Hi, we need an indoor delivery robot for hotels. Our customers are the service companies that lease robots to hotels and keep them running, so their technicians must reach the fuse and change the battery without stripping the body. It takes meals and parcels from reception to the room, rides the lift among guests and talks to them through a touch screen. I want two orders per trip, in two separate locked compartments with powered doors. Each carries 15 kg and takes a box or bag 220 x 220 mm and 210 mm high. A 100 N pull at the edge of a shut door mustn't open it, and a closing door mustn't squeeze an 8 mm finger with more than 30 N. Half a litre of spilled soup should stay in the compartment.

It shares corridors and lifts, so keep it within 600 mm long, 550 mm wide and 1,150 mm high, and under 65 kg empty so that two people can lift it into a van. It should cruise at 1 m/s, climb a 1 in 12 ramp fully loaded and cross lift sills 8 mm high. It mustn't roll away on that ramp when the power drops, but staff have to be able to push a dead one out of a lift. It has to notice people and stair edges, and it needs an emergency stop.

Keep it at 24 V. A charge has to last 8 hours with the robot driving half the time, and it charges on a dock that we'll draw to suit you. We plan 1,000 a year. How it's made and who makes it is up to you.

---

## What ramps, sills and guests ask

I budget 52 kg empty, so 82 kg or 804 N loaded. A 1 in 12 ramp pulls back with 804 x 0.083 = 67 N. At 1 m/s, a 170 mm wheel turns at 112 rpm. A sill under one wheel must not lift another. A 100 N pull at a door's edge must end in the frame, not in a motor.

## Layout

| Choice | Taken | What loses, and why |
|---|---|---|
| Bays | stacked | Side by side: two 220 boxes plus 58 for frame and skin on each side is 556 wide, before any partition |
| Doors | two leaves a bay; open, they reach 84 past the bumper | One leaf, 350 from its hinge, reaches 260 past it |
| Drive wheels | each on a rocker with a castor | Spring-pressed wheels: their grip doesn't grow with the payload |
| Castors under the doors | on a rocking beam | Fixed castors: with the two rocker pins they make four rigid points, and a sill under one unloads another |
| Lock | door linkage at dead centre | A latch for each leaf: four more actuators and leads |

The robot travels with its doors trailing, then turns them to the guest.

## Six wheels, three points

The body stands on two rocker pins and the beam's trunnion. Each rocker has its drive wheel 70 from the pin and its castor's swivel 80 the other way. An 8 mm sill under a trailing castor tilts the rocker by 8/120, or 3.8 degrees; rubber buffers stop it at 6. The same sill tilts the beam by 8/270, or 1.7 degrees, of its 4. An oil damper steadies each rocker.

The beam is 7.94 mm steel. Loaded, each castor puts about 149 N on a 135 mm arm: 20 N m on the 387 mm3 left at the trunnion's screw holes is 52 MPa, against 235.

## Climbing and holding

The ramp needs 67 N x 0.085 m = 5.7 N m, or 2.9 from each hub motor, rated at 6. Direct drive needs no reducer.

Each hub has a spring-applied 5 N m brake, which sets when the motor supply drops. Together they hold 10/0.085 = 118 N. Grip is worst when the robot is braked nose down. With the centre of mass estimated 100 mm from the pins and the door-end castors trailing 270 mm from them, the rockers carry 804 x 170/270 = 506 N, so the drive wheels keep (506 x 50 - 67 x 85)/120 = 163 N. At friction 0.6 that grips with 98 N.

A T-handle frees both brakes through cables, without current, and stays out on a ratchet.

## One motor opens and locks a bay

A worm gear motor turns a double crank, and two links swing both leaves. Shut, crank and links lie in one line. A 100 N pull, 174 from the hinge, puts 100 x 174/31.8 = 547 N along a link. It passes through the crank's axis, so it can't turn the crank. The spring pin between lever and spindle sees 17.4 N m/15 mm = 1.2 kN at each shear plane, and takes 5.6.

The crank turns 136 degrees at 48 degrees/s, so a bay opens in 2.8 s. Its motor gives 3.5 N m, limited to 1.4 opening and 0.9 closing. A ring in the crank slips at 3 N m if someone forces an open leaf. A thin rod through a 3 mm hole pushes a dead drive off dead centre. A thief's rod would do the same, so each bay's hole needs a lockable cover, which isn't in the model yet.

Each leaf's corner is a drum of radius 45 about its hinge, so the 2 mm gap at the jamb stays constant.

## Frame, skin and processes

The large steel plates stay low, where they carry wheels and battery. Deck, floor, shelf and roof are 4.76 mm aluminium, 8.3 kg together; in steel they would add 16 kg and take the robot to 68.

| Pieces | Material | Process, and what it asks |
|---|---|---|
| Base shell, waist, side frames, lid, leaves, liners, screen housing, service panel, stop cup | ABS | injection moulded; draft, even walls, leaning shut-offs |
| Bumpers | TPE | injection moulded |
| Wrap; light band | ABS; acrylic | laser-cut sheet, bent hot about upright lines only |
| Tray, battery, castor and board plates, castor arms, axle clamps, levers, links, cranks | steel S235 | laser-cut; coated or zinc plated |
| Castor beam, door carriers, battery strap | steel S235 | laser-cut, bent |
| Deck, floor, shelf, roof, motor plates, slot wall, screen back, camera bracket | aluminium 5052 | laser-cut; the bracket bent |
| Rocker posts, stop pillars | aluminium 6061 | laser-cut plate, threads in a jig |
| Wheel carriers, pillow blocks | aluminium 6061 | milled from flat bar |
| Columns, sleeves, standoffs | aluminium 6061 | bar, sawn and turned at the ends |
| Uprights | aluminium 6063 | slotted profile, sawn and tapped |
| Spindles, rocker and hinge pins, crank hubs, trunnion | stainless 303 | turned; the trunnion's saddle milled |
| Angles | steel S235 | stamped; 10,000 a year carry a progressive die |
| Spill trays; mats, pads, buffers | PP; silicone, foam, NBR | vacuum formed; die-cut |
| Charging bars; camera window | brass; acrylic | laser-cut |
| Two circuit boards | FR4 | etched, assembled |

Hub motors, castors, dampers, gear motors, battery, wheel driver, computer, screen and sensors are bought.

## Power, senses and leads

The pack is 25.6 V and 24 Ah, or 614 Wh. A relay feeds the wheels alone; the emergency stop drops it, sets the brakes and cuts the doors.

A lidar looks out of a slot, at least 41 mm high, round the leading end. A depth camera, ultrasonic sensors and four downward drop sensors, two at each end, add to it. Each bumper hides a ribbon switch.

One trunk of leads climbs beside an upright near the doors, through grommets. The wheel leads hang in loops, with slack for the rockers.

## Building it and opening it again

Sensors, skids and rockers go on the tray first, then the beam, plates, columns, driver and power board. The deck closes the base. Bumpers, base shell and waist follow, then the floor with its door drive, the skins, lower bay, shelf, upper bay, roof and lid. The battery goes in last, from below.

Four screws free the service panel and bare the fuse. Four more drop the battery through a hatch. The lid also has four, two of them reached through the open upper doors.

## Check against the brief

| Target | Verdict |
|---|---|
| 600 x 550 x 1,150 | met: 526 x about 470 x about 1,010, over bumpers, arches and screen |
| 65 kg | about 52 estimated; a sum piece by piece gives nearer 56 before the harness. To be weighed |
| Box 220 x 220 x 210 | met: tray floor about 260 x 250, 243 high at its rear |
| 15 kg a bay | met in drive and beam; the whole frame to be tested |
| Touch screen | met: 10.1 inch, its middle 969 up, with microphones and a speaker |
| 100 N pull | linkage holds; the leaf's flex to be tested |
| 30 N on a finger | about 8 estimated where the leaves meet, to be tested. Between hard edges it would be about 21, and more on thinner things, nearer dead centre, so each leaf ends in 8 mm of sponge. Shut, the hard edges stay 17.5 apart: an 8 mm finger presses the sponge in by 41%, at about 0.1 MPa on 80 mm2, and a child's finger of 5 mm by 22%. At the waist and the lid, which have no sponge, a finger is squeezed harder, most of all near the hinge: to be tested there too, once they have sponge |
| Half a litre spilled | met on the level in an empty tray (0.87 l); missed round a 220 x 220 box, which leaves room for about 0.3 l, and on the ramp, where the tray keeps about 0.2 l. Both at once ask for a wider tray with a higher rim, to be worked out; only 33 mm are free to lift a box over it |
| 1 m/s | met: 135 rpm gives 1.2 |
| Ramp, and holding on it | met by calculation |
| 8 mm sill | missed from rest; rolling, to be tested. From rest, grip at friction 0.6 falls short, so the controller takes each sill on its map at 0.3 m/s or more: the robot then carries 3.7 J, and the lift takes 2.4. Stopped on a sill, it backs off 75 for a run, at 0.6 m/s2; the castors ahead of the drive wheels are then only 84 past the edge, and mustn't drop back |
| 8 hours | 491 Wh usable at an estimated 61 W is 8.05 h: no margin, to be tested. An aged pack falls short, so the robot needs a larger one or a lower draw |
| 24 V, dock, emergency stop, moving a dead robot | met: 24 V system, charging bars, hand release on the level. Not shown: pushing a dead one over the lift's sill. Loaded and pushed door end first, its leading castors carry 804 x 100/210 = 383 N and from rest ask for 383 x 23.1/29.5 = 300 N; where staff can push that hard without tipping it is to be worked out. Missed: the emergency stop latches, but sits too low |
| People and stair edges | sensors fitted, to be tested. The door end swings round at each guest, so two of the drop sensors stand at its corners: 287 from the middle of the turn, against its castors' 215, they cross a stair edge first. At the leading end they are only 112 ahead of the castors, and from 1 m/s the brakes need 41 J/118 N = 0.35 m: the depth camera must find the edge sooner, or the map must slow the robot near stairs, to be worked out |
| Fuse and battery | met, but the battery needs the robot on a stand. The service kit has one that holds the wheels 250 up; its shelf is raised under the hatch before the screws come out, and takes pack and plate, 7.2 kg, 211 down, clear of the drive wheels, which hang 7 lower there |

Weak spots, which must all go:

- Empty, the robot starts to lean under a sideways push of about 55 N at 950 high (estimate). Its wheels and castors must stand further apart; the 80 mm that the brief leaves raise this by only a quarter, to about 69 N, so the push that topples it is to be tested on the wider base.
- The emergency stop sits only 170 up, at the door end. It must move up to the lid, in reach from both ends. To be worked out: a place that the screen hides from neither end, with 47 free under it, and its lead's way up the trunk.
- A foot on the skirt beside it may push it in by about 10 mm (estimate); the skirt needs more backing there.
- The doors have open gaps; only the shelf's edge and the edges where the leaves meet have sponge strips. The waist and the lid must get them too.

The model that follows doesn't have the wider stance, the higher stop or the wider spill tray with its higher rim yet. Its release waits for all three, and for the other changes named above.

design.py (build123d, millimetres) builds the pieces and their assembly, and ends with product, the parts list, where each made piece names the folder of its shop programs. Its other words: bodies: what moves as one, the first standing still; joins: how the copies of a body hold; joints: a tree, each at 0 in the pose drawn; holds_by: the pair that keeps a setting, or hand, or load; stops: copies that meet at the end of a range; loops: pins that close a linkage; rolls: how it runs on the floor; cables: drawn only; order: each copy with the way it comes from, and how far; show: about six seconds of the product at work; along: threaded on before the wire is fixed; bends: pressed aside as the other moves; carries: the load of its use; yearly: how many are made in a year; spec: the ratings, loads, sizes and flows of such a product; drives: what moves each axis; tools: tool points with their payload. Part 1 of 4:

FILE: design.py
"""Hotel delivery robot: two hub wheels and two castors on rockers, two castors on a rocking beam, two locked bays behind four powered door leaves.

+x points out of the doors, +y to the robot's left as seen from its orange end. It travels orange end first.
"""
import math
from functools import cache

from build123d import *


# Stock thicknesses and clearances
WALL = 3  # mouldings and plastic sheet
SHEET, THIN_PLATE, PLATE, HEAVY_PLATE, CLAMP_T, POST_T = 1.52, 3.04, 4.76, 7.94, 9.53, 12.7
SEAM = 0.4  # between two shells
PLAY = 0.3
ROOT_R = WALL / 2  # in the corners where two moulded walls meet
SHUT_OFF = 3  # the lean of an edge at which a mould's halves shut on each other
CLEAR = {3: 3.4, 4: 4.5, 5: 5.5, 6: 6.6}  # clearance holes by thread
TAP_DRILL = {3: 2.5, 4: 3.3, 5: 4.2, 6: 5, 8: 6.8}
SINK = 2.24  # ISO 10642 head over its thread
BOSS_D, PILOT_D, PILOT_DRAFT = 8, 3.35, -0.6  # bosses for 4.2 tapping screws
LIMITER_D, LIMITER_HOLE = 6, 6.2  # brass sleeves that keep screws from crushing rubber and plastic
SIDES = (-1, 1)  # right, left

# Outlines from above: rear x, front x, half width, rear and front corner radius
HALF, FRONT, CORNER = 225, 215, 50
BASE = (-252, 252, HALF, 87, 87)
CABINET = (-238, FRONT, HALF, 83, CORNER)
WRAP = (-203, 135, 210, 50, CORNER)

# Base shell
SKIRT_Z, CREASE_Z, SHOULDER_Z, SHOULDER_IN = 76, 215, 252, 30
SKIN_DRAFT = 1
SLOT_END, SLOT_TOP, LEDGE = 74, 293, 14
FRONT_LEDGE = 28  # wider over the emergency stop, where it stiffens the skirt
ARCH_Z, ARCH_R, ARCH_FLAT_R, ARCH_RISE, ARCH_LOW, ARCH_HALF = 108, 101, 80, 8, 55, 97
STOP_Z, CUP_D, CUP_RIM_D, CUP_DEEP, CUP_WALL = 170, 48, 52, 32.5, 2
STOP_HEAD_D, STOP_RISE, STOP_TRAVEL, STOP_THREAD, STOP_DEEP = 40, 39, 4, 22, 47  # the emergency stop latches 1 above the cup's rim
SHELL_SCREWS = [(x, side * 120) for x in (-170, 40) for side in SIDES]
WELL_D = 12
TONGUE_X, TONGUE_Y, TONGUE = 136, 220.4, (28, 2, 6)  # on each side frame's foot, in a slot of the ledge
DRIP_LIP, STANDOFF_HOLE_D = 4, 18  # a lip round each hole in the top keeps spills out
REAR_SONAR_Y, REAR_SONAR_Z = 120, 188
BUMPER_OUT, BUMPER_GAP, BUMPER_DEEP, BUMPER_FOOT = 8, 4, 10.5, 16
BUMPER_NOSE = 6  # the leading bumper stands so much further out, for its stroke
GUSSET_Y, GUSSET_ANGLES = (20, 50, 85, 135), (30, 60, 90)  # along the front and round each corner
BUMPER_LEAD_Y, BUMPER_LEAD_Z, LEAD_NOTCH_W, LEAD_NOTCH_TOP = -62, 60, 6, 64
BUMPER_SCREWS = [(242.5, -120), (242.5, 0), (242.5, 120), (135, -215.5), (135, 215.5)]

# Service panel at the orange end, about its middle
PANEL_Z, PANEL_DISH, PANEL_R, PANEL_SUNK, PANEL_DRAFT = 145, (148, 100), 12, 10, 8
PANEL_ROOM = 1  # the opening is so much larger all round, for the dish's rounded root
PANEL_FLANGE, PANEL_SCREWS, RIVET_NUT_D = (192, 112), (172, 70), 6
BAR_ROWS, BAR_L, BAR_W, BAR_T, BAR_SCREW_Y = (-30, -4), 100, 12, PLATE, 35  # charging bars
SWITCH_ROW, SWITCH_Y, MAIN_SWITCH_D, RELEASE_D = 26, 22, 23, 16
RELEASE_STROKE, RELEASE_DEEP, SHEATH_D = 12, 44, 4  # the brakes' hand release and its two Bowden cables

# Waist
WAIST_KINK, WAIST_BLEND, WAIST_SEAM_X = 272, 6, 166
SONAR_Y, SONAR_Z, SONAR_D, SONAR_X = 16, 265, 16, 221
WAIST_BOSS_X, WAIST_BOSS_Y = 206, 115

# Doors
DOOR_MID, DOOR_HIGH, DOOR_EDGE, DOOR_R = 580, 265, 167, 23
TIER_GAP, CENTRE_GAP, DOOR_GAP = 3, 1.5, 2
JAMB_X = DOOR_EDGE - DOOR_GAP
DRUM_R = CORNER - WALL - DOOR_GAP  # each leaf's corner is a drum about its pivot, so that no gap opens at the jamb as it turns
PIVOT_X, PIVOT_Y, DOOR_SWING = FRONT - DRUM_R, HALF - CORNER, 90
DOOR_BOSSES = [(y, z) for y in (-168, -35) for z in (45, 220)]
SOFT_EDGE, SOFT_EDGE_Z = (10, 8, 258), 6  # the sponge strip where the leaves meet: deep, wide, high; it starts clear of the shelf's trim
LEAF_EDGE = CENTRE_GAP / 2 + SOFT_EDGE[1]  # each leaf's hard edge stops so far from the middle
CARRIER_X, CARRIER_WEB, CARRIER_HIGH, CARRIER_BEND = 200, (-184, -148), 262, 5
EAR_R, EAR_SCREW_R, EAR_BORE = 19, 14, 8  # four screws hold a carrier's ear to its spindle's flange
DOOR_FLOAT = 1.6  # between each door and the shelf: a door's height is set by its spindle alone
CARRIER_LOW = PLATE / 2 + 1 + DOOR_FLOAT
TRIM_L, TRIM_BACK, TRIM_NOSE, TRIM_PRESSED = 280, 200, 6, 1.5  # the sponge edge that the leaves shut on takes up the linkage's 1.1 of play

# Side frames
RAKE, RAKE_X, FRAME_TOP, FRAME_DEEP = 9.5, 20, 876.5, 15
WINDOWS, WINDOW_STILE, WINDOW_FRONT, WINDOW_BEVEL = ((411, 607), (640, 809)), 63, 105, 9
HEADER_X = JAMB_X + DOOR_R + DOOR_GAP  # where a frame ends over the doors
FIN_X, FIN_REAR_Z, FIN_FRONT_Z, FIN_SUNK = -143, 366, 405, 2
FIN_R, SLOT_R = 8, 12
JAMB_RIB_X = 128
FRAME_BOSSES = [(JAMB_RIB_X, z) for z in (340, 622, 800)] + [(12, 530), (-38, 780), (-100, 335)]
FRAME_HANGERS = (-40, 108)
WRAP_Z, BAND_IN, BAND_LOW, BAND_END = (306, 830), 12, 814, -50
WRAP_SCREW_Y = 100

# Lid and screen
LID_LOW, LID_CREASE, LID_TOP, LID_IN, HUMP_TOP = 858, 879, 915, 30, 941
HUMP_FOOT, HUMP_CROWN, HUMP_BLEND = (-208, 140, 180, 40, 45), (-196, 95, 115, 22, 30), 12
PEDESTAL_X, PEDESTAL_FOOT_X, PEDESTAL_HALF = 64, 58, 137
HATCH = (100, 200, 110)  # rear x, front x, half width
LID_BOSSES = [(x, side * y) for x, y in ((-219, 75), (203, 120)) for side in SIDES]
LID_HOLE_D = 5.4  # in the roof, for M4: the moulded lid's bosses stray by 1 over their diagonal
EYE_HALF, EYE_Z, EYE_SUNK, EYE_BEVEL = 37, (871, 887), 1, 4
BROW_Z, BROW_SLOT = DOOR_MID + DOOR_HIGH + DOOR_GAP, (320, 3)  # the lid's edge over the upper doors; the slot in it: wide, high
SCREEN_AT, SCREEN_TILT, SCREEN_DEEP, SCREEN_HALF = (121, 0, 969), 25, 30, 140
SCREEN_TOP, SCREEN_BROW, SCREEN_CHIN = -92, 82, 127  # down the slope from the glass's middle
GLASS, GLASS_T, LIT = (150, 246), 1.5, (136, 217)
GLASS_GAP = 0.5  # all round the glass: its moulded seat and its own width stray by 0.9 together
SCREEN_BOSS_U, SCREEN_BOSS_Y = (-80, -24, 32), 128.5
MIC_U, MIC_PITCH, MIC_D, DIMPLE_D, DIMPLE_DEEP = 106, 28, 5, 11, 1.2
DEPTH_CAMERA, DEPTH_CAMERA_AT, DEPTH_CAMERA_HOLES = (26, 124, 29), (-192, 0, 931), 95  # size; middle of its back
DEPTH_CAMERA_DIP = 30  # with 58 degrees of view it sees the floor from 0.5 m ahead of the bumper
CRADLE_X, CRADLE_TOE, CRADLE_BEND = -220.5, -234, 2
CAMERA_SHAFT = (-222, -194.3)  # its opening in the lid, rear and front x

# Chassis
TRAY_TOP, CASTOR_H, COLUMN_L, BAR_D = 48, 100, 130, 15.875
TRAY_Z, CASTOR_TOP = TRAY_TOP - PLATE, CASTOR_H + HEAVY_PLATE
DECK_Z = CASTOR_TOP + COLUMN_L
DECK_TOP = DECK_Z + PLATE
DECK = (-210, 210, 186, 45, 45)
CASTOR_X, CASTOR_Y, CASTOR_D, CASTOR_TRAIL = 160, 135, 75, 30
CASTOR_ROOM, ROCKING_ROOM, WHEEL_BAY = 70, 74, 164
CASTOR_HOLES = (61.5, 51.5)
CASTOR_PLATE, BOARD_PLATE = (68, 210, 77, 8, 15), (-210, -68, 92, 20, 8)
WINGS, WING_R = (32, 284), 8  # of the castor plate, for its inner columns and the wheel leads' clips
FINGER_Y, FINGER_L, FINGER_W, FINGER_R = 47, 40, 14, 4  # two fingers of the castor plate back the skirt under the emergency stop
COLUMNS = [(x, side * y) for x, y in ((80, 80), (198, 45)) for side in SIDES]  # at each end
UNIT_X, UNIT_HOLES = 140, (60, 140)  # wheel driver at the front, power board at the rear
BATTERY, PAD, PAD_R, STRAP_W, STRAP_SCREW_X = (122, 244, 150), (100, 60, 5), 5, 60, 78
PAD_FITTED = 3.5  # the foam is squeezed 30%
BATTERY_Z = TRAY_Z + PAD_FITTED
BATTERY_PLATE, BATTERY_SCREWS = (144, 286), (50, 270)
CLIP_X, CLIP_Y, CLIP_REACH = 84, 132, 11  # each wheel lead's clip, and how far off its screw is
STANDOFFS = [(x, side * y) for x, y in ((-60, 62), (98, 140)) for side in SIDES]
LIDAR_X, LIDAR_D, LIDAR_H, LIDAR_HOLES = -135, 77, 39, 44
SLOT_WALL_X, SLOT_WALL_Y = 78, 40
GLOW_X, GLOW_L, GLOW_HOLE, LEAD_HOLE_D = 246, 180, (219, 32), 12.7
TRUNK_X, TRUNK_TOP_X, TRUNK_Y, TRUNK_D = 89, 70, 183, 25.4  # x in deck and floor, x in shelf and roof
ACCESS_D = 13  # holes that a driver and its screw pass
STOP_NOTCH = (170, 36)  # in the deck, from x and so wide: the emergency stop rises through it with the shell
SKID_X, SKID_Y, SKID, SKID_SEAT = 238.5, (105, 50), (25, 21, 20), 5.6  # y at the door end and at the orange end; they catch the robot when a push rocks it
DROP_SENSOR, DROP_X, DROP_Y, DROP_HOLES, DROP_LEAD = (12, 32, 8), -242, 90, 22, (-226, 78)
CORNER_DROP, CORNER_DROP_LEAD = (242, 138), (238, 164)  # at the door end the drop sensors stand outside the skids, and cross an edge before the castors do

# Drive wheels and rockers
AXLE_X, WHEEL_D, WHEEL_W, WHEEL_Y = -10, 170, 45, 197.5
AXLE_Z = WHEEL_D / 2
FRONT_BUMPER_END, REAR_BUMPER_END = ARCH_HALF + BUMPER_GAP + AXLE_X, ARCH_HALF + BUMPER_GAP - AXLE_X  # each ends at the wheel arches
AXLE_D, AXLE_FLATS, AXLE_COLLAR, AXLE_PLAY = 17, 14, 3, 0.2  # the flats end in a shoulder on each side of the carrier, which sets the wheel
# Its pin lies about 100 ahead of the body's centre of mass, and a damper holds its tail
ROCKER_X, ROCKER_Y, ROCK = -80, 154, 6
BLOCK_X, BLOCK_W, BLOCK_H = (-91, 56), 25.4, 34.925  # from the axle
BLOCK_Z = CASTOR_H - BLOCK_H
CLAMP, CLAMP_PITCH, ARM_SCREW_PITCH = (50, 24), 32, 30
PIN_D, PIN_COLLAR = 16, (22, 2)
POST_X, POST_W, POST_BOSS_R, POST_SCREW_PITCH = -66, 36, 16, 20  # the post stands behind its pin, clear of the swivelling castor
POST_FACE_Y = ROCKER_Y - BLOCK_W / 2 - 1 - PIN_COLLAR[1]
BUFFER_X, BUFFER_D, BUFFER_T = 34, 20, 4
DAMPER_L, DAMPER_STROKE, DAMPER_PIN = 120, 30, (8, 10, 11)  # eye to eye at mid-stroke; its screws' shoulder, shoulder length and thread length

# Castor beam: it carries both castors of the door end and rocks about x, so that the body stands on three points, its trunnion and the two rocker pins
BEAM_ROCK, BEAM_W, BEAM_PAD = 4, 50, (80, 70)  # its swing each way, its width between the sleeves, each castor's seat
BEAM_SLOPE, BEAM_BEND, BEAM_TAPER = 60, 10, 30  # its middle is cranked down under the castor plate
BEAM_BUFFER_Y = 48
TRUNNION_D, TRUNNION_L, TRUNNION_FLAT, TRUNNION_SCREW_PITCH = 25, 58, 10, 30  # between its shoulders; its flat lies so far under its axis
BEAM_Z = round(TRAY_TOP + BUFFER_T + (TRUNNION_FLAT + HEAVY_PLATE + (BEAM_BUFFER_Y + BUFFER_D / 2) * math.sin(math.radians(BEAM_ROCK))) / math.cos(math.radians(BEAM_ROCK)), 1)  # its axis
PILLOW_W, PILLOW_BELOW, PILLOW_SPIGOT, PILLOW_SCREW_PITCH = 44.45, 15, (10, 4), 28  # the two blocks that it turns in

# Cabinet frame
FLOOR_Z, ROOF_Z = 305, LID_LOW
FLOOR_TOP, SHELF_Z, SHELF_TOP, ROOF_TOP = FLOOR_Z + PLATE, DOOR_MID - PLATE / 2, DOOR_MID + PLATE / 2, ROOF_Z + PLATE
SHELF = (-198, PIVOT_X - DRUM_R - DOOR_GAP, 202, 45, 3)  # the floor's and the shelf's outline inside the wrap
PLATE_IN, ROOF_NOTCH = 4.5, (-80, 152, 208)
PROFILE, UPRIGHT_X, UPRIGHT_Y = 20, (-140, 96), 185
GROOVE, GROOVE_LIP, GROOVE_W, GROOVE_DEEP, CORE_D = 5, 1.8, 11.4, 6.3, 4.2  # 20 x 20 profile with slot 5
LOWER_UPRIGHT_AHEAD = 17  # so that each upright is screwed through the shelf
UPRIGHTS = [(x, side * UPRIGHT_Y) for x in UPRIGHT_X for side in SIDES]
LOWER_UPRIGHTS = [(x + LOWER_UPRIGHT_AHEAD, y) for x, y in UPRIGHTS]
STAY_Z, STAY_L = 41, WRAP[2] - WALL - UPRIGHT_Y - PROFILE / 2  # a screw so far up an upright draws spacer, wrap and side frame to it
STAYS = [(x + LOWER_UPRIGHT_AHEAD, FLOOR_TOP + STAY_Z) for x in UPRIGHT_X] + [(UPRIGHT_X[1], SHELF_TOP + STAY_Z)]
ANGLE_LEG, ANGLE_W, ANGLE_HOLE, ANGLE_HOLE_D, SHEET_BEND = 18, 18, 9, 5.4, 1.5
LINER_X, LINER, LINER_FLANGE, LINER_DRAFT = 150, (310, 340, 262), 207, 1  # mouth; deep, wide, high
LINER_SCREWS = [(x, side * 145) for x in (-110, 70) for side in SIDES]
SPILL, SPILL_X, SPILL_T = (280, 270, 14), 0, 1.8
MAT, MAT_R = (268, 258, 1), 20
COMPUTER, COMPUTER_X, COMPUTER_HOLES = (115, 130, 45), -105, (80, 144)
CONTROL_BOARD, CONTROL_X, CONTROL_HOLES = (100, 150), 25, (88, 138)
POWER_BOARD, BOARD_T, BOARD_LIFT, BOARD_R, BOARD_HOLE_D = (88, 154), 1.6, 10, 3, 4.3
FAN_AT, FAN_HOLES, SPEAKER_AT, SPEAKER_HOLES = (-209, 118), 32, (-209, -118), 33

# Door drives, in the upper one's frame with z = 0 on the roof
# Shut, the crank lies along both links, at dead centre: a pull on a leaf can't turn it, and the bay is locked
THROW, LEVER_L, LEVER_ANGLE, CRANK_ANGLE = 36, 45, 135, 90
LEVER_Z, EYE_R, LINK_W, LINK_PIN_D, HUB_D, SPACER_D, SPACER_L = 1, 6.5, 11, 6, 18, 8, 20
CRANK_W, CRANK_BOSS_D, CLUTCH_D, SPIGOT_D, CLUTCH_W = 14, 22, 14, 12.5, 6  # the tolerance ring lies between the last two diameters
SPINDLE_D, CRANK_SHAFT_D, HINGE_PIN_D = 16, 12, 6
LEVER_BORE, BOSS_R, CROSS_PIN_D = 15, 15, 4  # a spring pin through lever and spindle leaves no play
TIP_SHUT, TIP_OPEN = ((PIVOT_X + LEVER_L * math.cos(math.radians(a)), PIVOT_Y + LEVER_L * math.sin(math.radians(a))) for a in (LEVER_ANGLE, LEVER_ANGLE + DOOR_SWING))  # the left lever's
CRANK_X = TIP_OPEN[0]
LINK_L = math.dist((CRANK_X, THROW), TIP_SHUT)
CRANK_OPEN = math.degrees(math.asin((THROW ** 2 + TIP_OPEN[1] ** 2 - LINK_L ** 2) / (2 * THROW * TIP_OPEN[1])))
CRANK_SWING = CRANK_ANGLE - CRANK_OPEN
LINK_Z = LEVER_Z + HEAVY_PLATE
MOTOR_Z = SPACER_L + PLATE
SET_SCREW_Z = 15.5
MOTOR_HOLES = [(x, y) for x in (-15, 15) for y in (-35, 13)]  # about its shaft
STOP_OFFSET = (CRANK_W + SPACER_D) / 2
MOTOR_POSTS = [(-STOP_OFFSET, STOP_OFFSET * math.tan(math.radians(CRANK_SWING / 2))), (-45, -32), (26, -42)]  # about the shaft; the first stops the crank, shut and open
END_SWITCH_R, END_SWITCH_SCREW, END_SWITCH_H = THROW + CRANK_W / 2 + 1, 16, 6  # its nose, 1 off the crank's tip, which it senses to 2.5; its screw behind the nose
UNLOCK_D, UNLOCK_Y, UNLOCK_Z = 3, 32.5, 12.5  # a rod through this hole pushes a dead drive's link off dead centre

# Plugs on the two boards, about each board's middle
FUSE_AT = (-35, -26)  # behind the service panel
POWER_PLUGS = {"battery": (-22, -52), "wheels": (24, -30), "charge": (-34, 7), "switch": (-34, 18), "release": (-37, 32), "rear bumper": (-37, 43), "left drop": (-37, 54),
               "right drop": (-28, 56), "rear sonar": (-27, 42), "front sonar": (-17, 47), "glow": (-8, 47), "battery bus": (1, 47), "wheel bus": (10, 47), "front bumper": (20, 47),
               "trunk power": (34, 47), "trunk signal": (0, 65), "stop": (36, 24), "brakes": (35, 5)}
CONTROL_PLUGS = {"trunk power": (22, 66), "trunk signal": (-10, 67), "lower motor": (42, 46), "lower ends": (42, 26), "upper ends": (42, -26), "upper motor": (42, -46),
                 "left light": (-42, 57), "fan": (-42, 46), "computer": (-42, 30), "link": (-42, 12), "screen": (-42, -12), "right light": (-42, -57)}


# ---------------------------------------------------------------- shapes that pieces share

LOW = (Align.CENTER, Align.CENTER, Align.MIN)
HIGH = (Align.CENTER, Align.CENTER, Align.MAX)
FAR = 1200
SCREEN = Plane(SCREEN_AT, x_dir=(1, 0, 0)).rotated((0, SCREEN_TILT, 0))
CAMERA = Location(DEPTH_CAMERA_AT, (0, -DEPTH_CAMERA_DIP, 0))


def tan(degrees):
    return math.tan(math.radians(degrees))


def polar(r, degrees):
    return r * math.cos(math.radians(degrees)), r * math.sin(math.radians(degrees))


def grid(x, y, pitch):
    """Four points about x, y."""
    return [(x + i * pitch[0] / 2, y + j * pitch[1] / 2) for i in SIDES for j in SIDES]


def both_ends(points):
    """Points of the door end, then the same turned to the orange end."""
    return [(end * x, end * y) for end in (1, -1) for x, y in points]


def plan(z, outline, inset=0):
    """A level section with rounded corners."""
    rear, front, half, r_rear, r_front = outline
    with BuildSketch(Plane.XY.offset(z)) as section:
        with Locations(((rear + front) / 2, 0)):
            Rectangle(front - rear - 2 * inset, 2 * (half - inset))
        fillet(section.vertices().group_by(Axis.X)[0], r_rear - inset)
        fillet(section.vertices().group_by(Axis.X)[-1], r_front - inset)
    return section.sketch


def level(part, z):
    """The edges of a body that lie at one height."""
    return part.edges().filter_by(lambda e: abs(e.start_point().Z - z) + abs(e.end_point().Z - z) < 1e-4)


def shrunk(points, by):
    """A counter-clockwise polygon with each side moved inward, by one amount or by one for each side."""
    by = by if isinstance(by, list) else [by] * len(points)
    ways = [(Vector(b) - Vector(a)).normalized() for a, b in zip(points, points[1:] + points[:1])]
    moved = []
    for k, point in enumerate(points):
        before, after = ways[k - 1], ways[k]
        corner = Vector(point) + (after * by[k - 1] - before * by[k]) / before.cross(after).Z
        moved.append((corner.X, corner.Y))
    return moved


def side_view(y, points, radius=0):
    """A polygon of x, z points, y to the right of the middle."""
    with BuildSketch(Plane.XZ.offset(y)) as view:
        Polygon(*points, align=None)
        if radius:
            fillet(view.vertices(), radius)
    return view.sketch


def across(points, radius=0):
    """A side view drawn right through the robot."""
    with BuildPart() as prism:
        extrude(side_view(0, points, radius), FAR / 2, both=True)
    return prism.part


def peg(at, way, length, d, draft=0):
    """A boss or pin that starts at d across and widens by its draft."""
    where = Plane(at, z_dir=way)
    return Solid.make_cone(d / 2, d / 2 + length * tan(draft), length, where) if draft else Solid.make_cylinder(d / 2, length, where)


def strip(plane, points, t, r):
    """The section of sheet t thick along a middle line, with bends of inner radius r."""
    with BuildSketch(plane) as section:
        with BuildLine():
            FilletPolyline(*points, radius=r + t / 2)
        trace(line_width=t)
    return section.sketch


def drill(points, d):
    """Upright through holes in the piece that is being built."""
    add([peg((x, y, -FAR), (0, 0, 1), 2 * FAR, d) for x, y in points], mode=Mode.SUBTRACT)


def countersink(points, z, thread, way=1):
    """Holes for ISO 10642 screws, sunk at z from above, or from below."""
    with Locations(*[Plane((x, y, z), z_dir=(0, 0, way)) for x, y in points]):
        CounterSinkHole(CLEAR[thread] / 2, SINK * thread / 2, depth=2 * PLATE, counter_sink_angle=90)


# ---------------------------------------------------------------- base shell, waist and bumpers


def flare(z):
    """How far the base's skirt stands outside its outline at a height."""
    return (CREASE_Z - z) * tan(SKIN_DRAFT)


def skirt(way, along, z):
    """A place on the outside of the skirt, with z pointing out of it and x level."""
    way = Vector(way)
    level_way = Vector(0, 0, 1).cross(way)
    out = BASE[1] if way.X else HALF
    return Plane(way * (out + flare(z)) + level_way * along + Vector(0, 0, z), level_way, way + Vector(0, 0, tan(SKIN_DRAFT)))


def arch(side, r, out, w):
    """The outline of a wheel arch, out from the skirt."""
    tall = ARCH_Z - ARCH_LOW + 20 + w
    with BuildSketch(skirt((0, side, 0), -side * AXLE_X, ARCH_Z).offset(out)) as outline:
        with BuildLine():
            bow = CenterArc((0, 0), r, 1, 178)
            foot = (bow @ 0).X + tall * tan(1)
            Polyline(bow @ 1, (-foot, -tall), (foot, -tall), bow @ 0)
        make_face()
    return outline.sketch


def under_waist(x, z):
    """Where the base's shoulder gives way to the waist and the side frames."""
    return across([(x, z), (FAR, z), (FAR, SLOT_TOP), (x - 3, SLOT_TOP)])


@cache
def base_body(w=0):
    """The base as a solid, or the room w inside its skin."""
    low, crease, top = ARCH_LOW - 10 - w, CREASE_Z - w / 3, SHOULDER_Z - w
    slope = (ARCH_R - ARCH_FLAT_R) / ARCH_RISE
    with BuildPart() as body:
        loft([plan(low, BASE, w - flare(low)), plan(crease, BASE, w), plan(top, BASE, SHOULDER_IN + w / 2)], ruled=True)
        fillet(level(body, crease) + level(body, top), 7 - w)
        for side in SIDES:
            with BuildPart():
                loft([arch(side, ARCH_R + slope / 2 - w / 5, -0.5 - w, w), arch(side, ARCH_FLAT_R - w / 5, ARCH_RISE - w, w)], ruled=True)
        add(under_waist(SLOT_END + w, CREASE_Z - w), mode=Mode.SUBTRACT)
    return body.part


@cache
def base_room():
    """The inside of the base, rounded where the ledge meets the skirt."""
    with BuildPart() as room:
        add(base_body(WALL))
        fillet(level(room, CREASE_Z - WALL).sort_by(Axis.X)[1:], ROOT_R)
    return room.part


def under_skirt():
    """All below the skirt's edge, which steps down round the arches."""
    ends = [(ARCH_HALF, ARCH_LOW), (ARCH_HALF + 1, SKIRT_Z), (FAR, SKIRT_Z), (FAR, -20)]
    return across([(AXLE_X - x, z) for x, z in ends] + [(AXLE_X + x, z) for x, z in ends[::-1]])


PANEL = skirt((-1, 0, 0), 0, PANEL_Z)


def skirt_holes():
    """Place and diameter of each hole that is drilled in the skirt at the orange end."""
    holes = [(skirt((-1, 0, 0), side * REAR_SONAR_Y, REAR_SONAR_Z), SONAR_D) for side in SIDES]
    return holes + [(PANEL.shift_origin(PANEL.from_local_coords(point)), RIVET_NUT_D) for point in grid(0, 0, PANEL_SCREWS)]


def service_opening():
    """Fuse and plugs are reached through it."""
    with BuildPart() as opening:
        with BuildSketch(Plane.YZ.offset(BASE[0] + 2 * WALL)):
            with Locations((0, PANEL_Z)):
                RectangleRounded(*(size + 2 * PANEL_ROOM for size in PANEL_DISH), PANEL_R + PANEL_ROOM)
        extrude(amount=-100)
    return opening.part


def cup_hole():
    return peg((BASE[1] - 2 * WALL, 0, STOP_Z), (1, 0, 0), 10 * WALL, CUP_D)


@cache
def moulded_base_shell():
    with BuildPart() as shell:
        add(base_body())
        add([base_room(), under_skirt()], mode=Mode.SUBTRACT)
        with BuildPart(mode=Mode.SUBTRACT):  # leaves the ledge that the waist and the side frames stand on
            extrude(Pos(LEDGE - FRONT_LEDGE, 0) * plan(CREASE_Z - 2 * WALL, BASE, LEDGE), 3 * WALL)
            split(bisect_by=Plane.YZ.offset(SLOT_END))
        with Locations(*[(TONGUE_X, side * TONGUE_Y, CREASE_Z) for side in SIDES]):
            Box(TONGUE[0] + 2, TONGUE[1] + PLAY, 4 * WALL, mode=Mode.SUBTRACT)
        for x, y in SHELL_SCREWS:  # screw wells that stand on the deck
            add(peg((x, y, DECK_TOP), (0, 0, 1), SHOULDER_Z - DECK_TOP - 1, WELL_D + 5, 3))
            fillet(shell.edges(Select.NEW), ROOT_R)
            add(peg((x, y, DECK_TOP + WALL), (0, 0, 1), 3 * WALL, WELL_D, 3), mode=Mode.SUBTRACT)
        fillet(level(shell, DECK_TOP + WALL), ROOT_R)
        drill(SHELL_SCREWS, CLEAR[4])
        for points, d in (([(LIDAR_X, 0)], LIDAR_D + 4), (STANDOFFS[:2], STANDOFF_HOLE_D)):
            add([peg((x, y, SHOULDER_Z + DRIP_LIP), (0, 0, -1), DRIP_LIP + 1, d + 4, 3) for x, y in points])
            fillet(shell.edges(Select.NEW), ROOT_R)
            add([peg((x, y, SHOULDER_Z - 2 * WALL), (0, 0, 1), 4 * WALL, d, SKIN_DRAFT) for x, y in points], mode=Mode.SUBTRACT)
        add([cup_hole(), service_opening()], mode=Mode.SUBTRACT)
    return shell.part


def make_base_shell():
    with BuildPart() as shell:
        add(moulded_base_shell())
        add([peg(place.offset(1).origin, -place.z_dir, 2 * WALL, d) for place, d in skirt_holes()], mode=Mode.SUBTRACT)
    return shell.part


def dish(w=0):
    """The service panel's recess as a solid, open toward +z with the skirt on z = 0, or the room w inside it."""
    long, high = PANEL_DISH
    outline = (-long / 2, long / 2, high / 2, PANEL_R, PANEL_R)
    with BuildPart() as body:
        loft([plan(z, outline, 2 * SEAM + w - z * tan(PANEL_DRAFT)) for z in (w - PANEL_SUNK - WALL, 1 + w)], ruled=True)
        fillet(level(body, w - PANEL_SUNK - WALL), 4 - w)
    return body.part


def make_service_panel():
    """Charging bars and switches lie sunk in it, out of reach of what the robot runs into."""
    with BuildPart() as panel:
        with BuildSketch():
            RectangleRounded(*PANEL_FLANGE, PANEL_R)
        extrude(amount=WALL, taper=SKIN_DRAFT)
        add(dish())
        fillet(panel.edges(Select.NEW), ROOT_R)
        add(dish(WALL), mode=Mode.SUBTRACT)
        add([peg((x, y, 1), (0, 0, -1), 1, 10) for x, y in grid(0, 0, PANEL_SCREWS)], mode=Mode.SUBTRACT)  # over the rivet nuts' heads
        drill(grid(0, 0, PANEL_SCREWS), CLEAR[4])
        drill([(side * BAR_SCREW_Y, row) for row in BAR_ROWS for side in SIDES], LIMITER_HOLE)
        drill([(-SWITCH_Y, SWITCH_ROW)], MAIN_SWITCH_D)
        drill([(SWITCH_Y, SWITCH_ROW)], RELEASE_D + 0.3)
    return panel.part


def cup_body(w=0):
    """The emergency stop's well, open toward +z, with its rim's underside on z = 0."""
    with BuildPart() as body:
        add(peg((0, 0, w - CUP_DEEP - CUP_WALL), (0, 0, 1), CUP_DEEP + CUP_WALL + w, CUP_D - 1.3 - 2 * w, SKIN_DRAFT))
        fillet(level(body, w - CUP_DEEP - CUP_WALL), 1.5 * CUP_WALL - w)
    return body.part


def make_stop_cup():
    with BuildPart() as cup:
        add(cup_body())
        Cylinder(CUP_RIM_D / 2, 1.5, align=LOW)
        chamfer(level(cup, 1.5), 0.5)
        add(cup_body(CUP_WALL), mode=Mode.SUBTRACT)
        drill([(0, 0)], STOP_THREAD + 0.3)  # IEC 60947-5-1 panel hole, 22 mm
    return cup.part


@cache
def waist_body(w=0):
    """Upright under the doors, then swept out to the base's crease."""
    slope = (BASE[1] - FRONT - SEAM) / (WAIST_KINK - CREASE_Z)
    sections = []
    for z in range(CREASE_Z - 10, DOOR_MID - DOOR_HIGH + 40, 10):
        out = slope * (math.hypot(WAIST_KINK - z, WAIST_BLEND) + WAIST_KINK - z) / 2
        sections.append(plan(z - 0.3 * w, (0, FRONT + out, HALF + w / 100, CORNER, CORNER + out), w))
    with BuildPart() as body:
        loft(sections)
    return body.part


def doorway():
    """The opening that the four leaves fill."""
    high = DOOR_HIGH + DOOR_GAP
    return across([(JAMB_X, DOOR_MID - high), (FAR, DOOR_MID - high), (FAR, DOOR_MID + high), (JAMB_X, DOOR_MID + high)], DOOR_R + DOOR_GAP)


def leaf_room():
    """What the open leaves need behind the doorway's round corners."""
    with BuildPart() as room:
        with BuildSketch(Plane.YZ.offset(PIVOT_X)):
            with Locations((0, DOOR_MID)):
                Rectangle(2 * (PIVOT_Y + DRUM_R + 1.2), 2 * (DOOR_HIGH + 0.8))
        extrude(amount=DOOR_R, taper=SKIN_DRAFT)
    return room.part


@cache
def make_waist():
    rear, low, high = WAIST_SEAM_X + SEAM, CREASE_Z + SEAM, DOOR_MID - DOOR_HIGH + 12
    with BuildPart() as waist:
        add(waist_body())
        add(waist_body(WALL), mode=Mode.SUBTRACT)
        add(across([(rear, low), (FRONT + 50, low + 1), (FRONT + 50, high - 2), (rear, high)]), mode=Mode.INTERSECT)
        add([doorway(), leaf_room()], mode=Mode.SUBTRACT)
        for side in SIDES:
            boss, socket = (WAIST_BOSS_X, side * WAIST_BOSS_Y, DECK_TOP + ANGLE_HOLE), (SONAR_X - 14, side * SONAR_Y, SONAR_Z)
            add(waist_body(WALL / 2) & (peg(boss, (1, 0, 0), 40, BOSS_D, 1) + peg(socket, (1, 0, 0), 30, SONAR_D + 4, 1)))
            add([peg(boss, (1, 0, 0), 17, PILOT_D, PILOT_DRAFT), peg(socket, (1, 0, 0), 30, SONAR_D, 0.6)], mode=Mode.SUBTRACT)
    return waist.part


def nosed(nose):
    """The base's outline, drawn out at the front."""
    return BASE[0], BASE[1] + nose, *BASE[2:]


def band(z0, z1, outer, inner, nose=0):
    """A ring that follows the base's outline between two insets."""
    with BuildPart() as ring:
        extrude(plan(z0, nosed(nose), outer), z1 - z0)
        extrude(plan(z0, nosed(nose), inner), z1 - z0, mode=Mode.SUBTRACT)
    return ring.part


@cache
def gusset():
    """Braces the bumper's inner wall against its foot; x = 0 on the base's outline."""
    with BuildPart() as brace:
        for z, long, wide in ((TRAY_TOP + WALL / 2, BUMPER_FOOT - 3, 2.4), (SKIRT_Z - 4, 2.5, 1.6)):
            with BuildSketch(Plane.XY.offset(z)):
                with Locations((-1 - long / 2, 0)):
                    Rectangle(long, wide)
        loft(ruled=True)
    return brace.part


def bumper_end(end):
    """Where a bumper stops short of the wheel arches; its foot stands a little further out than its top."""
    return Plane((end, 0, SKIRT_Z), z_dir=(1, 0, -tan(SHUT_OFF)))


def lead_notch(nose=0):
    """For the ribbon's lead, through a bumper's inner wall and foot; it widens downward."""
    with BuildPart() as notch:
        with BuildSketch(Plane.XY.offset(LEAD_NOTCH_TOP)):
            with Locations((BASE[1] + nose + 1, BUMPER_LEAD_Y)):
                Rectangle(2 * BUMPER_FOOT, LEAD_NOTCH_W, align=(Align.MAX, Align.CENTER))
        extrude(amount=TRAY_Z - LEAD_NOTCH_TOP, taper=-SHUT_OFF)
    return notch.part


def bumper_to(end, nose=0):
    """A soft channel, open below: its outer lip folds in 0.5 onto the ribbon switch, whose wall is braced by gussets."""
    top, inner, front = SKIRT_Z - PLAY, BUMPER_DEEP - BUMPER_OUT, BASE[1] + nose
    with BuildPart() as bumper:
        add(band(TRAY_TOP, top, -BUMPER_OUT, inner, nose))
        fillet(level(bumper, top).filter_by(lambda e: e.center().X > front or e.center().X < BASE[0] or abs(e.center().Y) > HALF or e.geom_type == GeomType.CIRCLE and e.radius > BASE[3]), 5)
        with BuildPart():  # the foot
            extrude(plan(TRAY_TOP, nosed(nose), inner - 1), WALL)
            extrude(plan(TRAY_TOP, BASE, BUMPER_FOOT), WALL, mode=Mode.SUBTRACT)
        add([band(0, top - WALL, WALL - BUMPER_OUT, inner - WALL, nose), band(0, TRAY_TOP + 2, -2 * BUMPER_OUT, 0, nose)], mode=Mode.SUBTRACT)
        for side in SIDES:
            corner = Vector(front - BASE[3], side * (HALF - BASE[3]))
            add([Pos(front, side * y) * gusset() for y in GUSSET_Y])
            add([Location(corner + Vector(*polar(BASE[3], side * angle)), side * angle) * gusset() for angle in GUSSET_ANGLES])
        split(bisect_by=bumper_end(end))
        drill(BUMPER_SCREWS, LIMITER_HOLE)
        add(lead_notch(nose), mode=Mode.SUBTRACT)
    return bumper.part


def make_front_bumper():
    with BuildPart() as bumper:
        add(bumper_to(FRONT_BUMPER_END))
        drill(CORNER_LEADS, 5)  # the soft foot keeps the drop sensors' leads off the tray's holes
    return bumper.part


def make_rear_bumper():
    return bumper_to(REAR_BUMPER_END, BUMPER_NOSE)


# ---------------------------------------------------------------- side frames, wrap and light band


def rake(z):
    """x of the side frame's leaning rear edge."""
    return RAKE_X - (z - SLOT_TOP) * tan(RAKE)


def header(z):
    """x of the side frame's front edge over the doors."""
    return HEADER_X - (z - DOOR_MID - DOOR_HIGH) * tan(SHUT_OFF)


def pad(points, bevels, face_y, w, corner, radius, edge_r):
    """A raised field of the right side frame, from the wrap out to face_y, with one corner rounded; bevels: how each side leans, mm a mm."""
    back = HALF - FRAME_DEEP

    def section(y):
        outline = shrunk(points, [b * (y - back) + w * math.hypot(1, b) for b in bevels])
        with BuildSketch(Plane.XZ.offset(y)) as view:
            Polygon(*outline, align=None)
            fillet(view.vertices().sort_by_distance(outline[corner])[0], radius)
        return view.sketch
    with BuildPart() as field:
        loft([section(back - w), section(face_y - w)], ruled=True)
        if edge_r:
            fillet(field.faces().sort_by(Axis.Y)[0].edges(), edge_r)
    return field.part


def window(low, high, w):
    """The bevelled opening, grown by w."""
    points = [(rake(low) + WINDOW_STILE, low), (WINDOW_FRONT, low), (WINDOW_FRONT, high), (rake(high) + WINDOW_STILE, high)]
    lean = WINDOW_BEVEL / FRAME_DEEP
    grow = w * math.hypot(1, lean)
    with BuildPart() as opening:
        loft([side_view(y, shrunk(points, (HALF - y) * lean - grow), r + grow) for y, r in ((HALF - FRAME_DEEP - 4, 3), (HALF + 1, 11))], ruled=True)
    return opening.part


@cache
def frame_body(w=0, edge_r=0):
    """The right side frame as a solid that runs on past its open edges, or the room w inside it; edge_r rounds the edges of its face."""
    low, high, front = CREASE_Z - 50, FRAME_TOP + 50, FRONT + 30
    stile = [(RAKE_X, SLOT_TOP), (SLOT_END, SLOT_TOP), (SLOT_END, low), (front, low), (front, high), (rake(LID_LOW) + (high - LID_LOW) * tan(SHUT_OFF), high), (rake(LID_LOW), LID_LOW)]
    fin_slope = (FIN_FRONT_Z - FIN_REAR_Z) / (rake(FIN_FRONT_Z) - FIN_X)
    fin = [(FIN_X, SLOT_TOP), (RAKE_X + 20, SLOT_TOP), (RAKE_X + 20, FIN_REAR_Z + fin_slope * (RAKE_X + 20 - FIN_X)), (FIN_X, FIN_REAR_Z)]
    with BuildPart() as body:
        add(pad(stile, [0.05, 0.05, 0, 0, 0, 0.05, 0.05], HALF, w, 1, SLOT_R + w, edge_r))
        add(pad(fin, [0.05, 0, 0.4, 0.1], HALF - FIN_SUNK, w, 3, FIN_R - w, edge_r))
        extrude(plan(low, CABINET, w), high - low, mode=Mode.INTERSECT)
        add([window(*span, w) for span in WINDOWS], mode=Mode.SUBTRACT)
        if edge_r:
            fillet(body.faces().sort_by(Axis.Y)[0].inner_wires().edges(), edge_r)
    return body.part


def tongue():
    """It steps in from the right side frame's foot and down through the base shell's ledge."""
    long, thick, deep = TONGUE
    inner, outer, foot = thick / 2 - TONGUE_Y, -thick / 2 - TONGUE_Y, CREASE_Z + SEAM
    with BuildPart() as tab:
        with BuildSketch(Plane.YZ.offset(TONGUE_X)) as section:
            Polygon((1 - HALF, foot), (outer, foot), (outer, foot - deep), (inner, foot - deep), (inner, foot + thick), (1 - HALF, foot + thick + 0.1), align=None)
            chamfer(section.vertices().group_by(Axis.Y)[0], 0.6)
        extrude(amount=long / 2, both=True)
    return tab.part


def frame_bosses():
    return FRAME_BOSSES + STAYS + [(x, ROOF_TOP + ANGLE_HOLE) for x in FRAME_HANGERS]


@cache
def make_side_frame_right():
    low, out = CREASE_Z + SEAM, (0, -1, 0)
    with BuildPart() as frame:
        add(frame_body())
        add(frame_body(WALL, ROOT_R), mode=Mode.SUBTRACT)
        add(across([(-FAR, low), (WAIST_SEAM_X, low), (WAIST_SEAM_X, DOOR_MID), (HEADER_X, DOOR_MID), (HEADER_X, DOOR_MID + DOOR_HIGH), (header(FRAME_TOP), FRAME_TOP), (-FAR, FRAME_TOP)]), mode=Mode.INTERSECT)
        add([doorway(), leaf_room()], mode=Mode.SUBTRACT)
        add(tongue())
        rib = [(JAMB_RIB_X + x, z) for x, z in ((-0.7, SLOT_TOP - 60), (0.7, SLOT_TOP - 60), (0.7, LID_LOW - 10), (-0.7, LID_LOW - 10))]  # stiffens the jamb
        loft([side_view(HALF - FRAME_DEEP, rib), side_view(HALF - 2, shrunk(rib, -0.2))], ruled=True)
        for x, z in frame_bosses():
            deep = HALF - WALL - WRAP[2] - FIN_SUNK * (x < rake(z))
            add(peg((x, -WRAP[2], z), out, deep + 1, BOSS_D, 1))
            add(peg((x, -WRAP[2], z), out, deep + 0.7, PILOT_D, PILOT_DRAFT), mode=Mode.SUBTRACT)
    return frame.part


def make_side_frame_left():
    with BuildPart() as frame:
        mirror(make_side_frame_right(), Plane.XZ)
    return frame.part


def horseshoe(z, inset, front):
    """The section of a sheet that runs round the orange end, inset from the wrap's outside."""
    rear, half = WRAP[0] + inset + WALL / 2, WRAP[2] - inset - WALL / 2
    return strip(Plane.XY.offset(z), [(front, -half), (rear, -half), (rear, half), (front, half)], WALL, WRAP[3] - inset - WALL)

def make_wrap():
    with BuildPart() as wrap:
        extrude(horseshoe(WRAP_Z[0], 0, WRAP[1]), WRAP_Z[1] - WRAP_Z[0], dir=(0, 0, 1))
        add([peg((x, -HALF, z), (0, 1, 0), 2 * HALF, CLEAR[4]) for x, z in FRAME_BOSSES + STAYS], mode=Mode.SUBTRACT)
        add([peg((WRAP[0], side * WRAP_SCREW_Y, FLOOR_TOP + ANGLE_HOLE), (1, 0, 0), WALL, CLEAR[4]) for side in SIDES], mode=Mode.SUBTRACT)
    return wrap.part


def make_light_band():
    with BuildPart() as light_band:
        extrude(horseshoe(BAND_LOW, BAND_IN, BAND_END), ROOF_Z - PLAY - BAND_LOW, dir=(0, 0, 1))
        add(peg((UPRIGHT_X[0], -HALF, BAND_LOW + 9), (0, 1, 0), 2 * HALF, CLEAR[4]), mode=Mode.SUBTRACT)
    return light_band.part


# ---------------------------------------------------------------- doors


def door_body(w=0):
    with BuildPart() as body:
        extrude(plan(-50, (0, FRONT, PIVOT_Y + DRUM_R, DRUM_R, DRUM_R), w), DOOR_HIGH + 100)
    return body.part


@cache
def make_leaf_a():
    """Upper right and, turned over, lower left; z = 0 between the tiers."""
    low, inside, lean = TIER_GAP / 2, FRONT - WALL, 0.5  # the edges lean for draft
    with BuildPart() as leaf:
        add(door_body())
        add(door_body(WALL), mode=Mode.SUBTRACT)
        with BuildSketch(Plane.XZ.offset(LEAF_EDGE)) as outline:
            Polygon((DOOR_EDGE, low), (FRONT + 1, low + lean), (FRONT + 1, DOOR_HIGH - lean), (DOOR_EDGE, DOOR_HIGH), align=None)
            fillet(outline.vertices().sort_by(Axis.Y)[-1], DOOR_R)
        extrude(amount=HALF, mode=Mode.INTERSECT)
        ribs = [((-92, z), 164, 1.4) for z in (12, DOOR_HIGH / 2, DOOR_HIGH - 12)] + [((y, DOOR_HIGH / 2), 1.4, DOOR_HIGH - 20) for y in (-LEAF_EDGE - 1, -120)]
        for at, wide, high in ribs:
            with BuildSketch(Plane.YZ.offset(inside - 6)):
                with Locations(at):
                    Rectangle(wide, high)
            extrude(amount=7, taper=-1.5)
        for y, z in DOOR_BOSSES:
            add(peg((CARRIER_X, y, z), (1, 0, 0), inside + 1 - CARRIER_X, BOSS_D, 1))
            add(peg((CARRIER_X, y, z), (1, 0, 0), inside + 0.7 - CARRIER_X, PILOT_D, PILOT_DRAFT), mode=Mode.SUBTRACT)
    return leaf.part


def make_leaf_b():
    with BuildPart() as leaf:
        mirror(make_leaf_a(), Plane.XZ)
    return leaf.part


def ear_screws(side):
    """Round a pivot, with the leaf shut."""
    return [(PIVOT_X + x, side * PIVOT_Y + y) for x, y in (polar(EAR_SCREW_R, LEVER_ANGLE + 90 * k) for k in range(4))]


@cache
def make_door_carrier_a():
    """Carries leaf A: the lower ear takes the hinge pin's bush, the upper one the spindle's pilot and screws."""
    t, low, back, pivot = PLATE, CARRIER_LOW, PIVOT_X, (PIVOT_X, -PIVOT_Y)
    web = CARRIER_X - t / 2
    with BuildPart() as carrier:
        path = [(back, low + t / 2), (web, low + t / 2), (web, CARRIER_HIGH - t / 2), (back, CARRIER_HIGH - t / 2)]
        extrude(strip(Plane.XZ.offset(-CARRIER_WEB[1]), path, t, CARRIER_BEND), CARRIER_WEB[1] - CARRIER_WEB[0], dir=(0, -1, 0))
        with BuildSketch(Plane.XY.offset(low), Plane.XY.offset(CARRIER_HIGH - t)):  # ears
            with Locations(pivot):
                Circle(EAR_R)
                Polygon((0, 0), (0, PIVOT_Y + CARRIER_WEB[1]), polar(EAR_R, 135), align=None)
        extrude(amount=t)
        with BuildSketch(Plane.YZ.offset(CARRIER_X - t)):  # arms
            with Locations(*[((y + CARRIER_WEB[1] - 12) / 2, z) for y, z in DOOR_BOSSES[2:]]):
                SlotCenterToCenter(DOOR_BOSSES[2][0] - CARRIER_WEB[1] + 12, 24)
        extrude(amount=t)
        add([peg((CARRIER_X, y, z), (-1, 0, 0), t, CLEAR[4]) for y, z in DOOR_BOSSES], mode=Mode.SUBTRACT)
        add([peg((x, y, CARRIER_HIGH), (0, 0, -1), t, CLEAR[5]) for x, y in ear_screws(-1)], mode=Mode.SUBTRACT)
        drill([pivot], EAR_BORE)
    return carrier.part


def make_door_carrier_b():
    with BuildPart() as carrier:
        mirror(make_door_carrier_a(), Plane.XZ)
    return carrier.part


# ---------------------------------------------------------------- lid and screen


@cache
def lid_body(w=0, edge_r=0):
    """The lid as a solid, or the room w inside its skin; edge_r rounds the edges of the screen's seat."""
    low, crease, top, crown = LID_LOW - 30 - w, LID_CREASE - 0.36 * w, LID_TOP - w, HUMP_TOP - w
    with BuildPart() as body:
        loft([plan(low, CABINET, w - (LID_CREASE - low) * tan(SKIN_DRAFT)), plan(crease, CABINET, w), plan(top, CABINET, LID_IN + 0.47 * w)], ruled=True)
        fillet(level(body, crease), 6 - w)
        fillet(level(body, top), 10 - w)
        with BuildPart():  # the hump
            shares = [k / 5 for k in range(6)]
            outlines = [[a + (b - a) * share for a, b in zip(HUMP_FOOT, HUMP_CROWN)] for share in shares]
            loft([plan(top - 4 + (crown - top + 4) * share * (1.85 - 0.85 * share), outline, 0.7 * w) for share, outline in zip(shares, outlines)])
        fillet(body.edges(Select.NEW), HUMP_BLEND + w)
        with BuildPart() as wedge:  # the wedge that carries the screen
            seat = (HATCH[1] - 20, PEDESTAL_HALF, 10, 10)
            loft([plan(top - 6, (PEDESTAL_FOOT_X, *seat), w - 1), plan(HUMP_TOP + 30, (PEDESTAL_X, *seat), w + 0.2)], ruled=True)
            split(bisect_by=SCREEN.offset(-SCREEN_DEEP - w), keep=Keep.BOTTOM)
            if edge_r:
                split(bisect_by=Plane.YZ.offset(seat[0] - seat[3] - 2), keep=Keep.BOTTOM)  # its thin end lies inside the lid
                fillet(wedge.faces().sort_by(Axis(SCREEN_AT, SCREEN.z_dir))[-1].edges().sort_by(Axis.X)[:-1], edge_r)
    return body.part


def under_lid():
    """All below the lid's edge, which is notched for the side frames and drops to the doors in front, with a slot over them."""
    rear, top = rake(LID_LOW) - SEAM, FRAME_TOP + SEAM
    notch = [(header(BROW_Z) + SEAM, BROW_Z), (header(top) + SEAM, top), (rear + (top - LID_LOW) * tan(SHUT_OFF), top), (rear, LID_LOW)]
    with BuildPart() as room:
        add(across([(-FAR, LID_LOW), (-FAR, DOOR_MID), (FAR, DOOR_MID), (FAR, BROW_Z), *notch]))
        with BuildSketch(Plane.YZ.offset(FRONT - 3 * WALL)):
            with Locations((0, BROW_Z)):
                RectangleRounded(BROW_SLOT[0], 2 * BROW_SLOT[1], 2)
        extrude(amount=6 * WALL)
    return room.part


def screen_screws(which):
    """Places under the screen back for the screws at these bosses."""
    return [SCREEN.from_local_coords((u, side * SCREEN_BOSS_Y, -SCREEN_DEEP)) for u in which for side in SIDES]


def lid_openings():
    """For the camera window, the depth camera and the screen's leads."""
    openings = [((HATCH[0] + HATCH[1]) / 2, LID_CREASE, HATCH[1] - HATCH[0], 2 * HATCH[2]),
                (FRONT - 10, EYE_Z[0], 30, 2 * EYE_HALF + SEAM),
                (sum(CAMERA_SHAFT) / 2, LID_CREASE, CAMERA_SHAFT[1] - CAMERA_SHAFT[0], DEPTH_CAMERA[1] + 1)]
    with BuildPart() as shafts:
        for x, z, long, wide in openings:
            with BuildSketch(Plane.XY.offset(z)):
                with Locations((x, 0)):
                    Rectangle(long, wide)
            extrude(amount=150, taper=-SKIN_DRAFT)
        for out in (0, 2):  # the bevel round the camera window
            with BuildSketch(Plane.YZ.offset(FRONT + (out - 1) * EYE_SUNK)):
                with Locations((0, EYE_Z[0] - PLAY - out * EYE_BEVEL)):
                    Trapezoid(2 * (EYE_HALF + 1 + out * EYE_BEVEL), 40, 90 + SKIN_DRAFT, align=(Align.CENTER, Align.MIN))
        loft(ruled=True)
    return shafts.part


@cache
def moulded_lid():
    with BuildPart() as lid:
        add(lid_body())
        fillet(lid.edges().sort_by_distance((PEDESTAL_FOOT_X, 0, HUMP_TOP))[0], ROOT_R)  # round the wedge's foot
        add([lid_body(WALL, ROOT_R), under_lid(), lid_openings()], mode=Mode.SUBTRACT)
        for x, y in LID_BOSSES:  # for M4 heat-set inserts
            add(lid_body(WALL / 2) & peg((x, y, ROOF_TOP), (0, 0, 1), 50, 9.5, SKIN_DRAFT))
            add([peg((x, y, ROOF_TOP), (0, 0, 1), 9, 5), lid_body(WALL - 0.3) & peg((x, y, ROOF_TOP), (0, 0, 1), 50, 4.9, -0.6)], mode=Mode.SUBTRACT)
    return lid.part


def make_lid():
    with BuildPart() as lid:
        add(moulded_lid())
        add([peg(at + SCREEN.z_dir, -SCREEN.z_dir, WALL + 2, CLEAR[4]) for at in screen_screws(SCREEN_BOSS_U[1:])], mode=Mode.SUBTRACT)
    return lid.part


CHIN_SLOPE = (SCREEN_CHIN - SCREEN_BROW) / SCREEN_DEEP
MICROPHONES = [(MIC_U, (k - 1.5) * MIC_PITCH) for k in range(4)]


@cache
def screen_body(w=0):
    """The screen housing as a solid, in the glass's frame: x down the slope, z out of the glass."""
    def section(z):
        side, front = w - (z + SCREEN_DEEP) * tan(-2), SCREEN_BROW - z * CHIN_SLOPE - w * math.hypot(1, CHIN_SLOPE)
        return plan(z, (SCREEN_TOP - 1 + side, front, SCREEN_HALF - side, 12 - side, 14 - z / 3 - side))
    with BuildPart() as body:
        loft([section(-SCREEN_DEEP - w), section(-w)], ruled=True)
        fillet(level(body, -w), 4.5 - w)
    return body.part


@cache
def lid_clearance():
    return lid_body(-SEAM).moved(SCREEN.location.inverse())


def make_screen_housing():
    seat = SHEET - SCREEN_DEEP
    with BuildPart() as housing:
        add(screen_body())
        add([screen_body(WALL), lid_clearance()], mode=Mode.SUBTRACT)
        with BuildSketch():
            RectangleRounded(GLASS[0] + 2 * GLASS_GAP, GLASS[1] + 2 * GLASS_GAP, 3 + GLASS_GAP)
        extrude(amount=-GLASS_T, mode=Mode.SUBTRACT)
        with BuildSketch():
            RectangleRounded(GLASS[0] - 8, GLASS[1] - 8, 3)
        extrude(amount=-2 * WALL, mode=Mode.SUBTRACT)
        drill(MICROPHONES, MIC_D)
        with Locations(*[Plane((u, y, (SCREEN_BROW - u) / CHIN_SLOPE), z_dir=(1, 0, CHIN_SLOPE)) for u, y in MICROPHONES]):  # each hole lies in a dimple
            Cone(MIC_D / 2 - 0.5, DIMPLE_D - MIC_D / 2 + 0.5, 2 * DIMPLE_DEEP, mode=Mode.SUBTRACT)
        for u in SCREEN_BOSS_U:
            for side in SIDES:
                add(peg((u, side * SCREEN_BOSS_Y, seat), (0, 0, 1), -seat - 2, BOSS_D - 0.6, 0.6))
                add(peg((u, side * SCREEN_BOSS_Y, seat), (0, 0, 1), -seat - 2.3, PILOT_D, PILOT_DRAFT), mode=Mode.SUBTRACT)
    return housing.part


def make_screen_back():
    """Closes the housing from behind; in the glass's frame, with its outer face on z = 0."""
    with BuildPart() as back:
        extrude(plan(0, (SCREEN_TOP - 1, SCREEN_BOSS_U[-1] + 12, SCREEN_HALF, 12, 8), WALL + 0.5), SHEET)
        drill([(u, side * SCREEN_BOSS_Y) for u in SCREEN_BOSS_U for side in SIDES], CLEAR[4])
        with BuildSketch():  # cable way and vents
            with Locations((20, 0)):
                SlotOverall(100, 24, rotation=90)
            with Locations((-68, 0)), GridLocations(0, 12, 1, 13):
                SlotOverall(22, 3)
        extrude(amount=SHEET, mode=Mode.SUBTRACT)
    return back.part


def make_camera_window():
    with BuildPart() as pane:
        with BuildSketch():
            RectangleRounded(2 * EYE_HALF, EYE_Z[1] - EYE_Z[0], 1.5)
        extrude(amount=WALL)
        drill([(-UNLOCK_Y, ROOF_TOP + UNLOCK_Z - sum(EYE_Z) / 2)], UNLOCK_D)
    return pane.part


# ---------------------------------------------------------------- chassis

CASTORS = [(end * CASTOR_X, side * CASTOR_Y) for end in (1, -1) for side in SIDES]  # on the castor beam, then on the rockers
CASTOR_SCREWS = [p for x, y in CASTORS for p in grid(x, y, CASTOR_HOLES)]
POSTS = [(POST_X, side * (POST_FACE_Y - POST_T / 2)) for side in SIDES]
POST_SCREWS = [(x + end * POST_SCREW_PITCH / 2, y) for x, y in POSTS for end in SIDES]
BUFFERS = [(BUFFER_X, side * ROCKER_Y) for side in SIDES]
BEAM_BUFFERS = [(CASTOR_X, side * BEAM_BUFFER_Y) for side in SIDES]
PILLOWS = [(CASTOR_X + end * (TRUNNION_L / 2 + PLAY + 1 + POST_T / 2), 0) for end in SIDES]  # beyond each shoulder's end play and a bush's flange
PILLOW_SCREWS = [(x, side * PILLOW_SCREW_PITCH / 2) for x, _ in PILLOWS for side in SIDES]
DAMPER_Y, DAMPER_Z = ROCKER_Y - BLOCK_W / 2, AXLE_Z + DAMPER_L  # the faces that a damper is screwed to; its upper eye
PILLAR_HEAD, PILLAR_LEG = 32, 18  # wide
PILLAR_SCREWS = [(BUFFER_X, side * (DAMPER_Y + (PILLAR_HEAD + end * POST_SCREW_PITCH) / 2)) for side in SIDES for end in SIDES]
SKIDS = [(end * SKID_X, side * y) for end, y in zip((1, -1), SKID_Y) for side in SIDES]
DROP_SENSORS = [(x, side * y) for x, y in ((DROP_X, DROP_Y), CORNER_DROP) for side in SIDES]
DROP_SCREWS = [(x, y + end * DROP_HOLES / 2) for x, y in DROP_SENSORS for end in SIDES]
CORNER_LEADS = [(CORNER_DROP_LEAD[0], side * CORNER_DROP_LEAD[1]) for side in SIDES]
TRAY_LEADS = [GLOW_HOLE] + [(DROP_LEAD[0], side * DROP_LEAD[1]) for side in SIDES]
STRAP_SCREWS = [(STRAP_SCREW_X, side * 18) for side in SIDES]
LIDAR_SCREWS = grid(LIDAR_X, 0, (LIDAR_HOLES, LIDAR_HOLES))

# Tapped holes of each plate, by thread
TRAY_TAPS = {5: SKIDS, 4: both_ends(BUMPER_SCREWS) + grid(0, 0, BATTERY_SCREWS), 3: DROP_SCREWS}
CASTOR_PLATE_TAPS = {4: grid(UNIT_X, 0, UNIT_HOLES) + STRAP_SCREWS + [(CLIP_X, side * (CLIP_Y - CLIP_REACH)) for side in SIDES]}
BOARD_PLATE_TAPS = {4: grid(-UNIT_X, 0, UNIT_HOLES) + both_ends(STRAP_SCREWS)[2:]}
BAR_TAPS = {4: [(side * BAR_SCREW_Y, 0) for side in SIDES]}
DECK_TAPS = {4: SHELL_SCREWS + [(x, side * y) for x, y in ((WAIST_BOSS_X - ANGLE_HOLE, WAIST_BOSS_Y), (SLOT_WALL_X + SHEET + ANGLE_HOLE, SLOT_WALL_Y)) for side in SIDES]}


def tap(taps):
    for thread, points in taps.items():
        drill(points, thread)
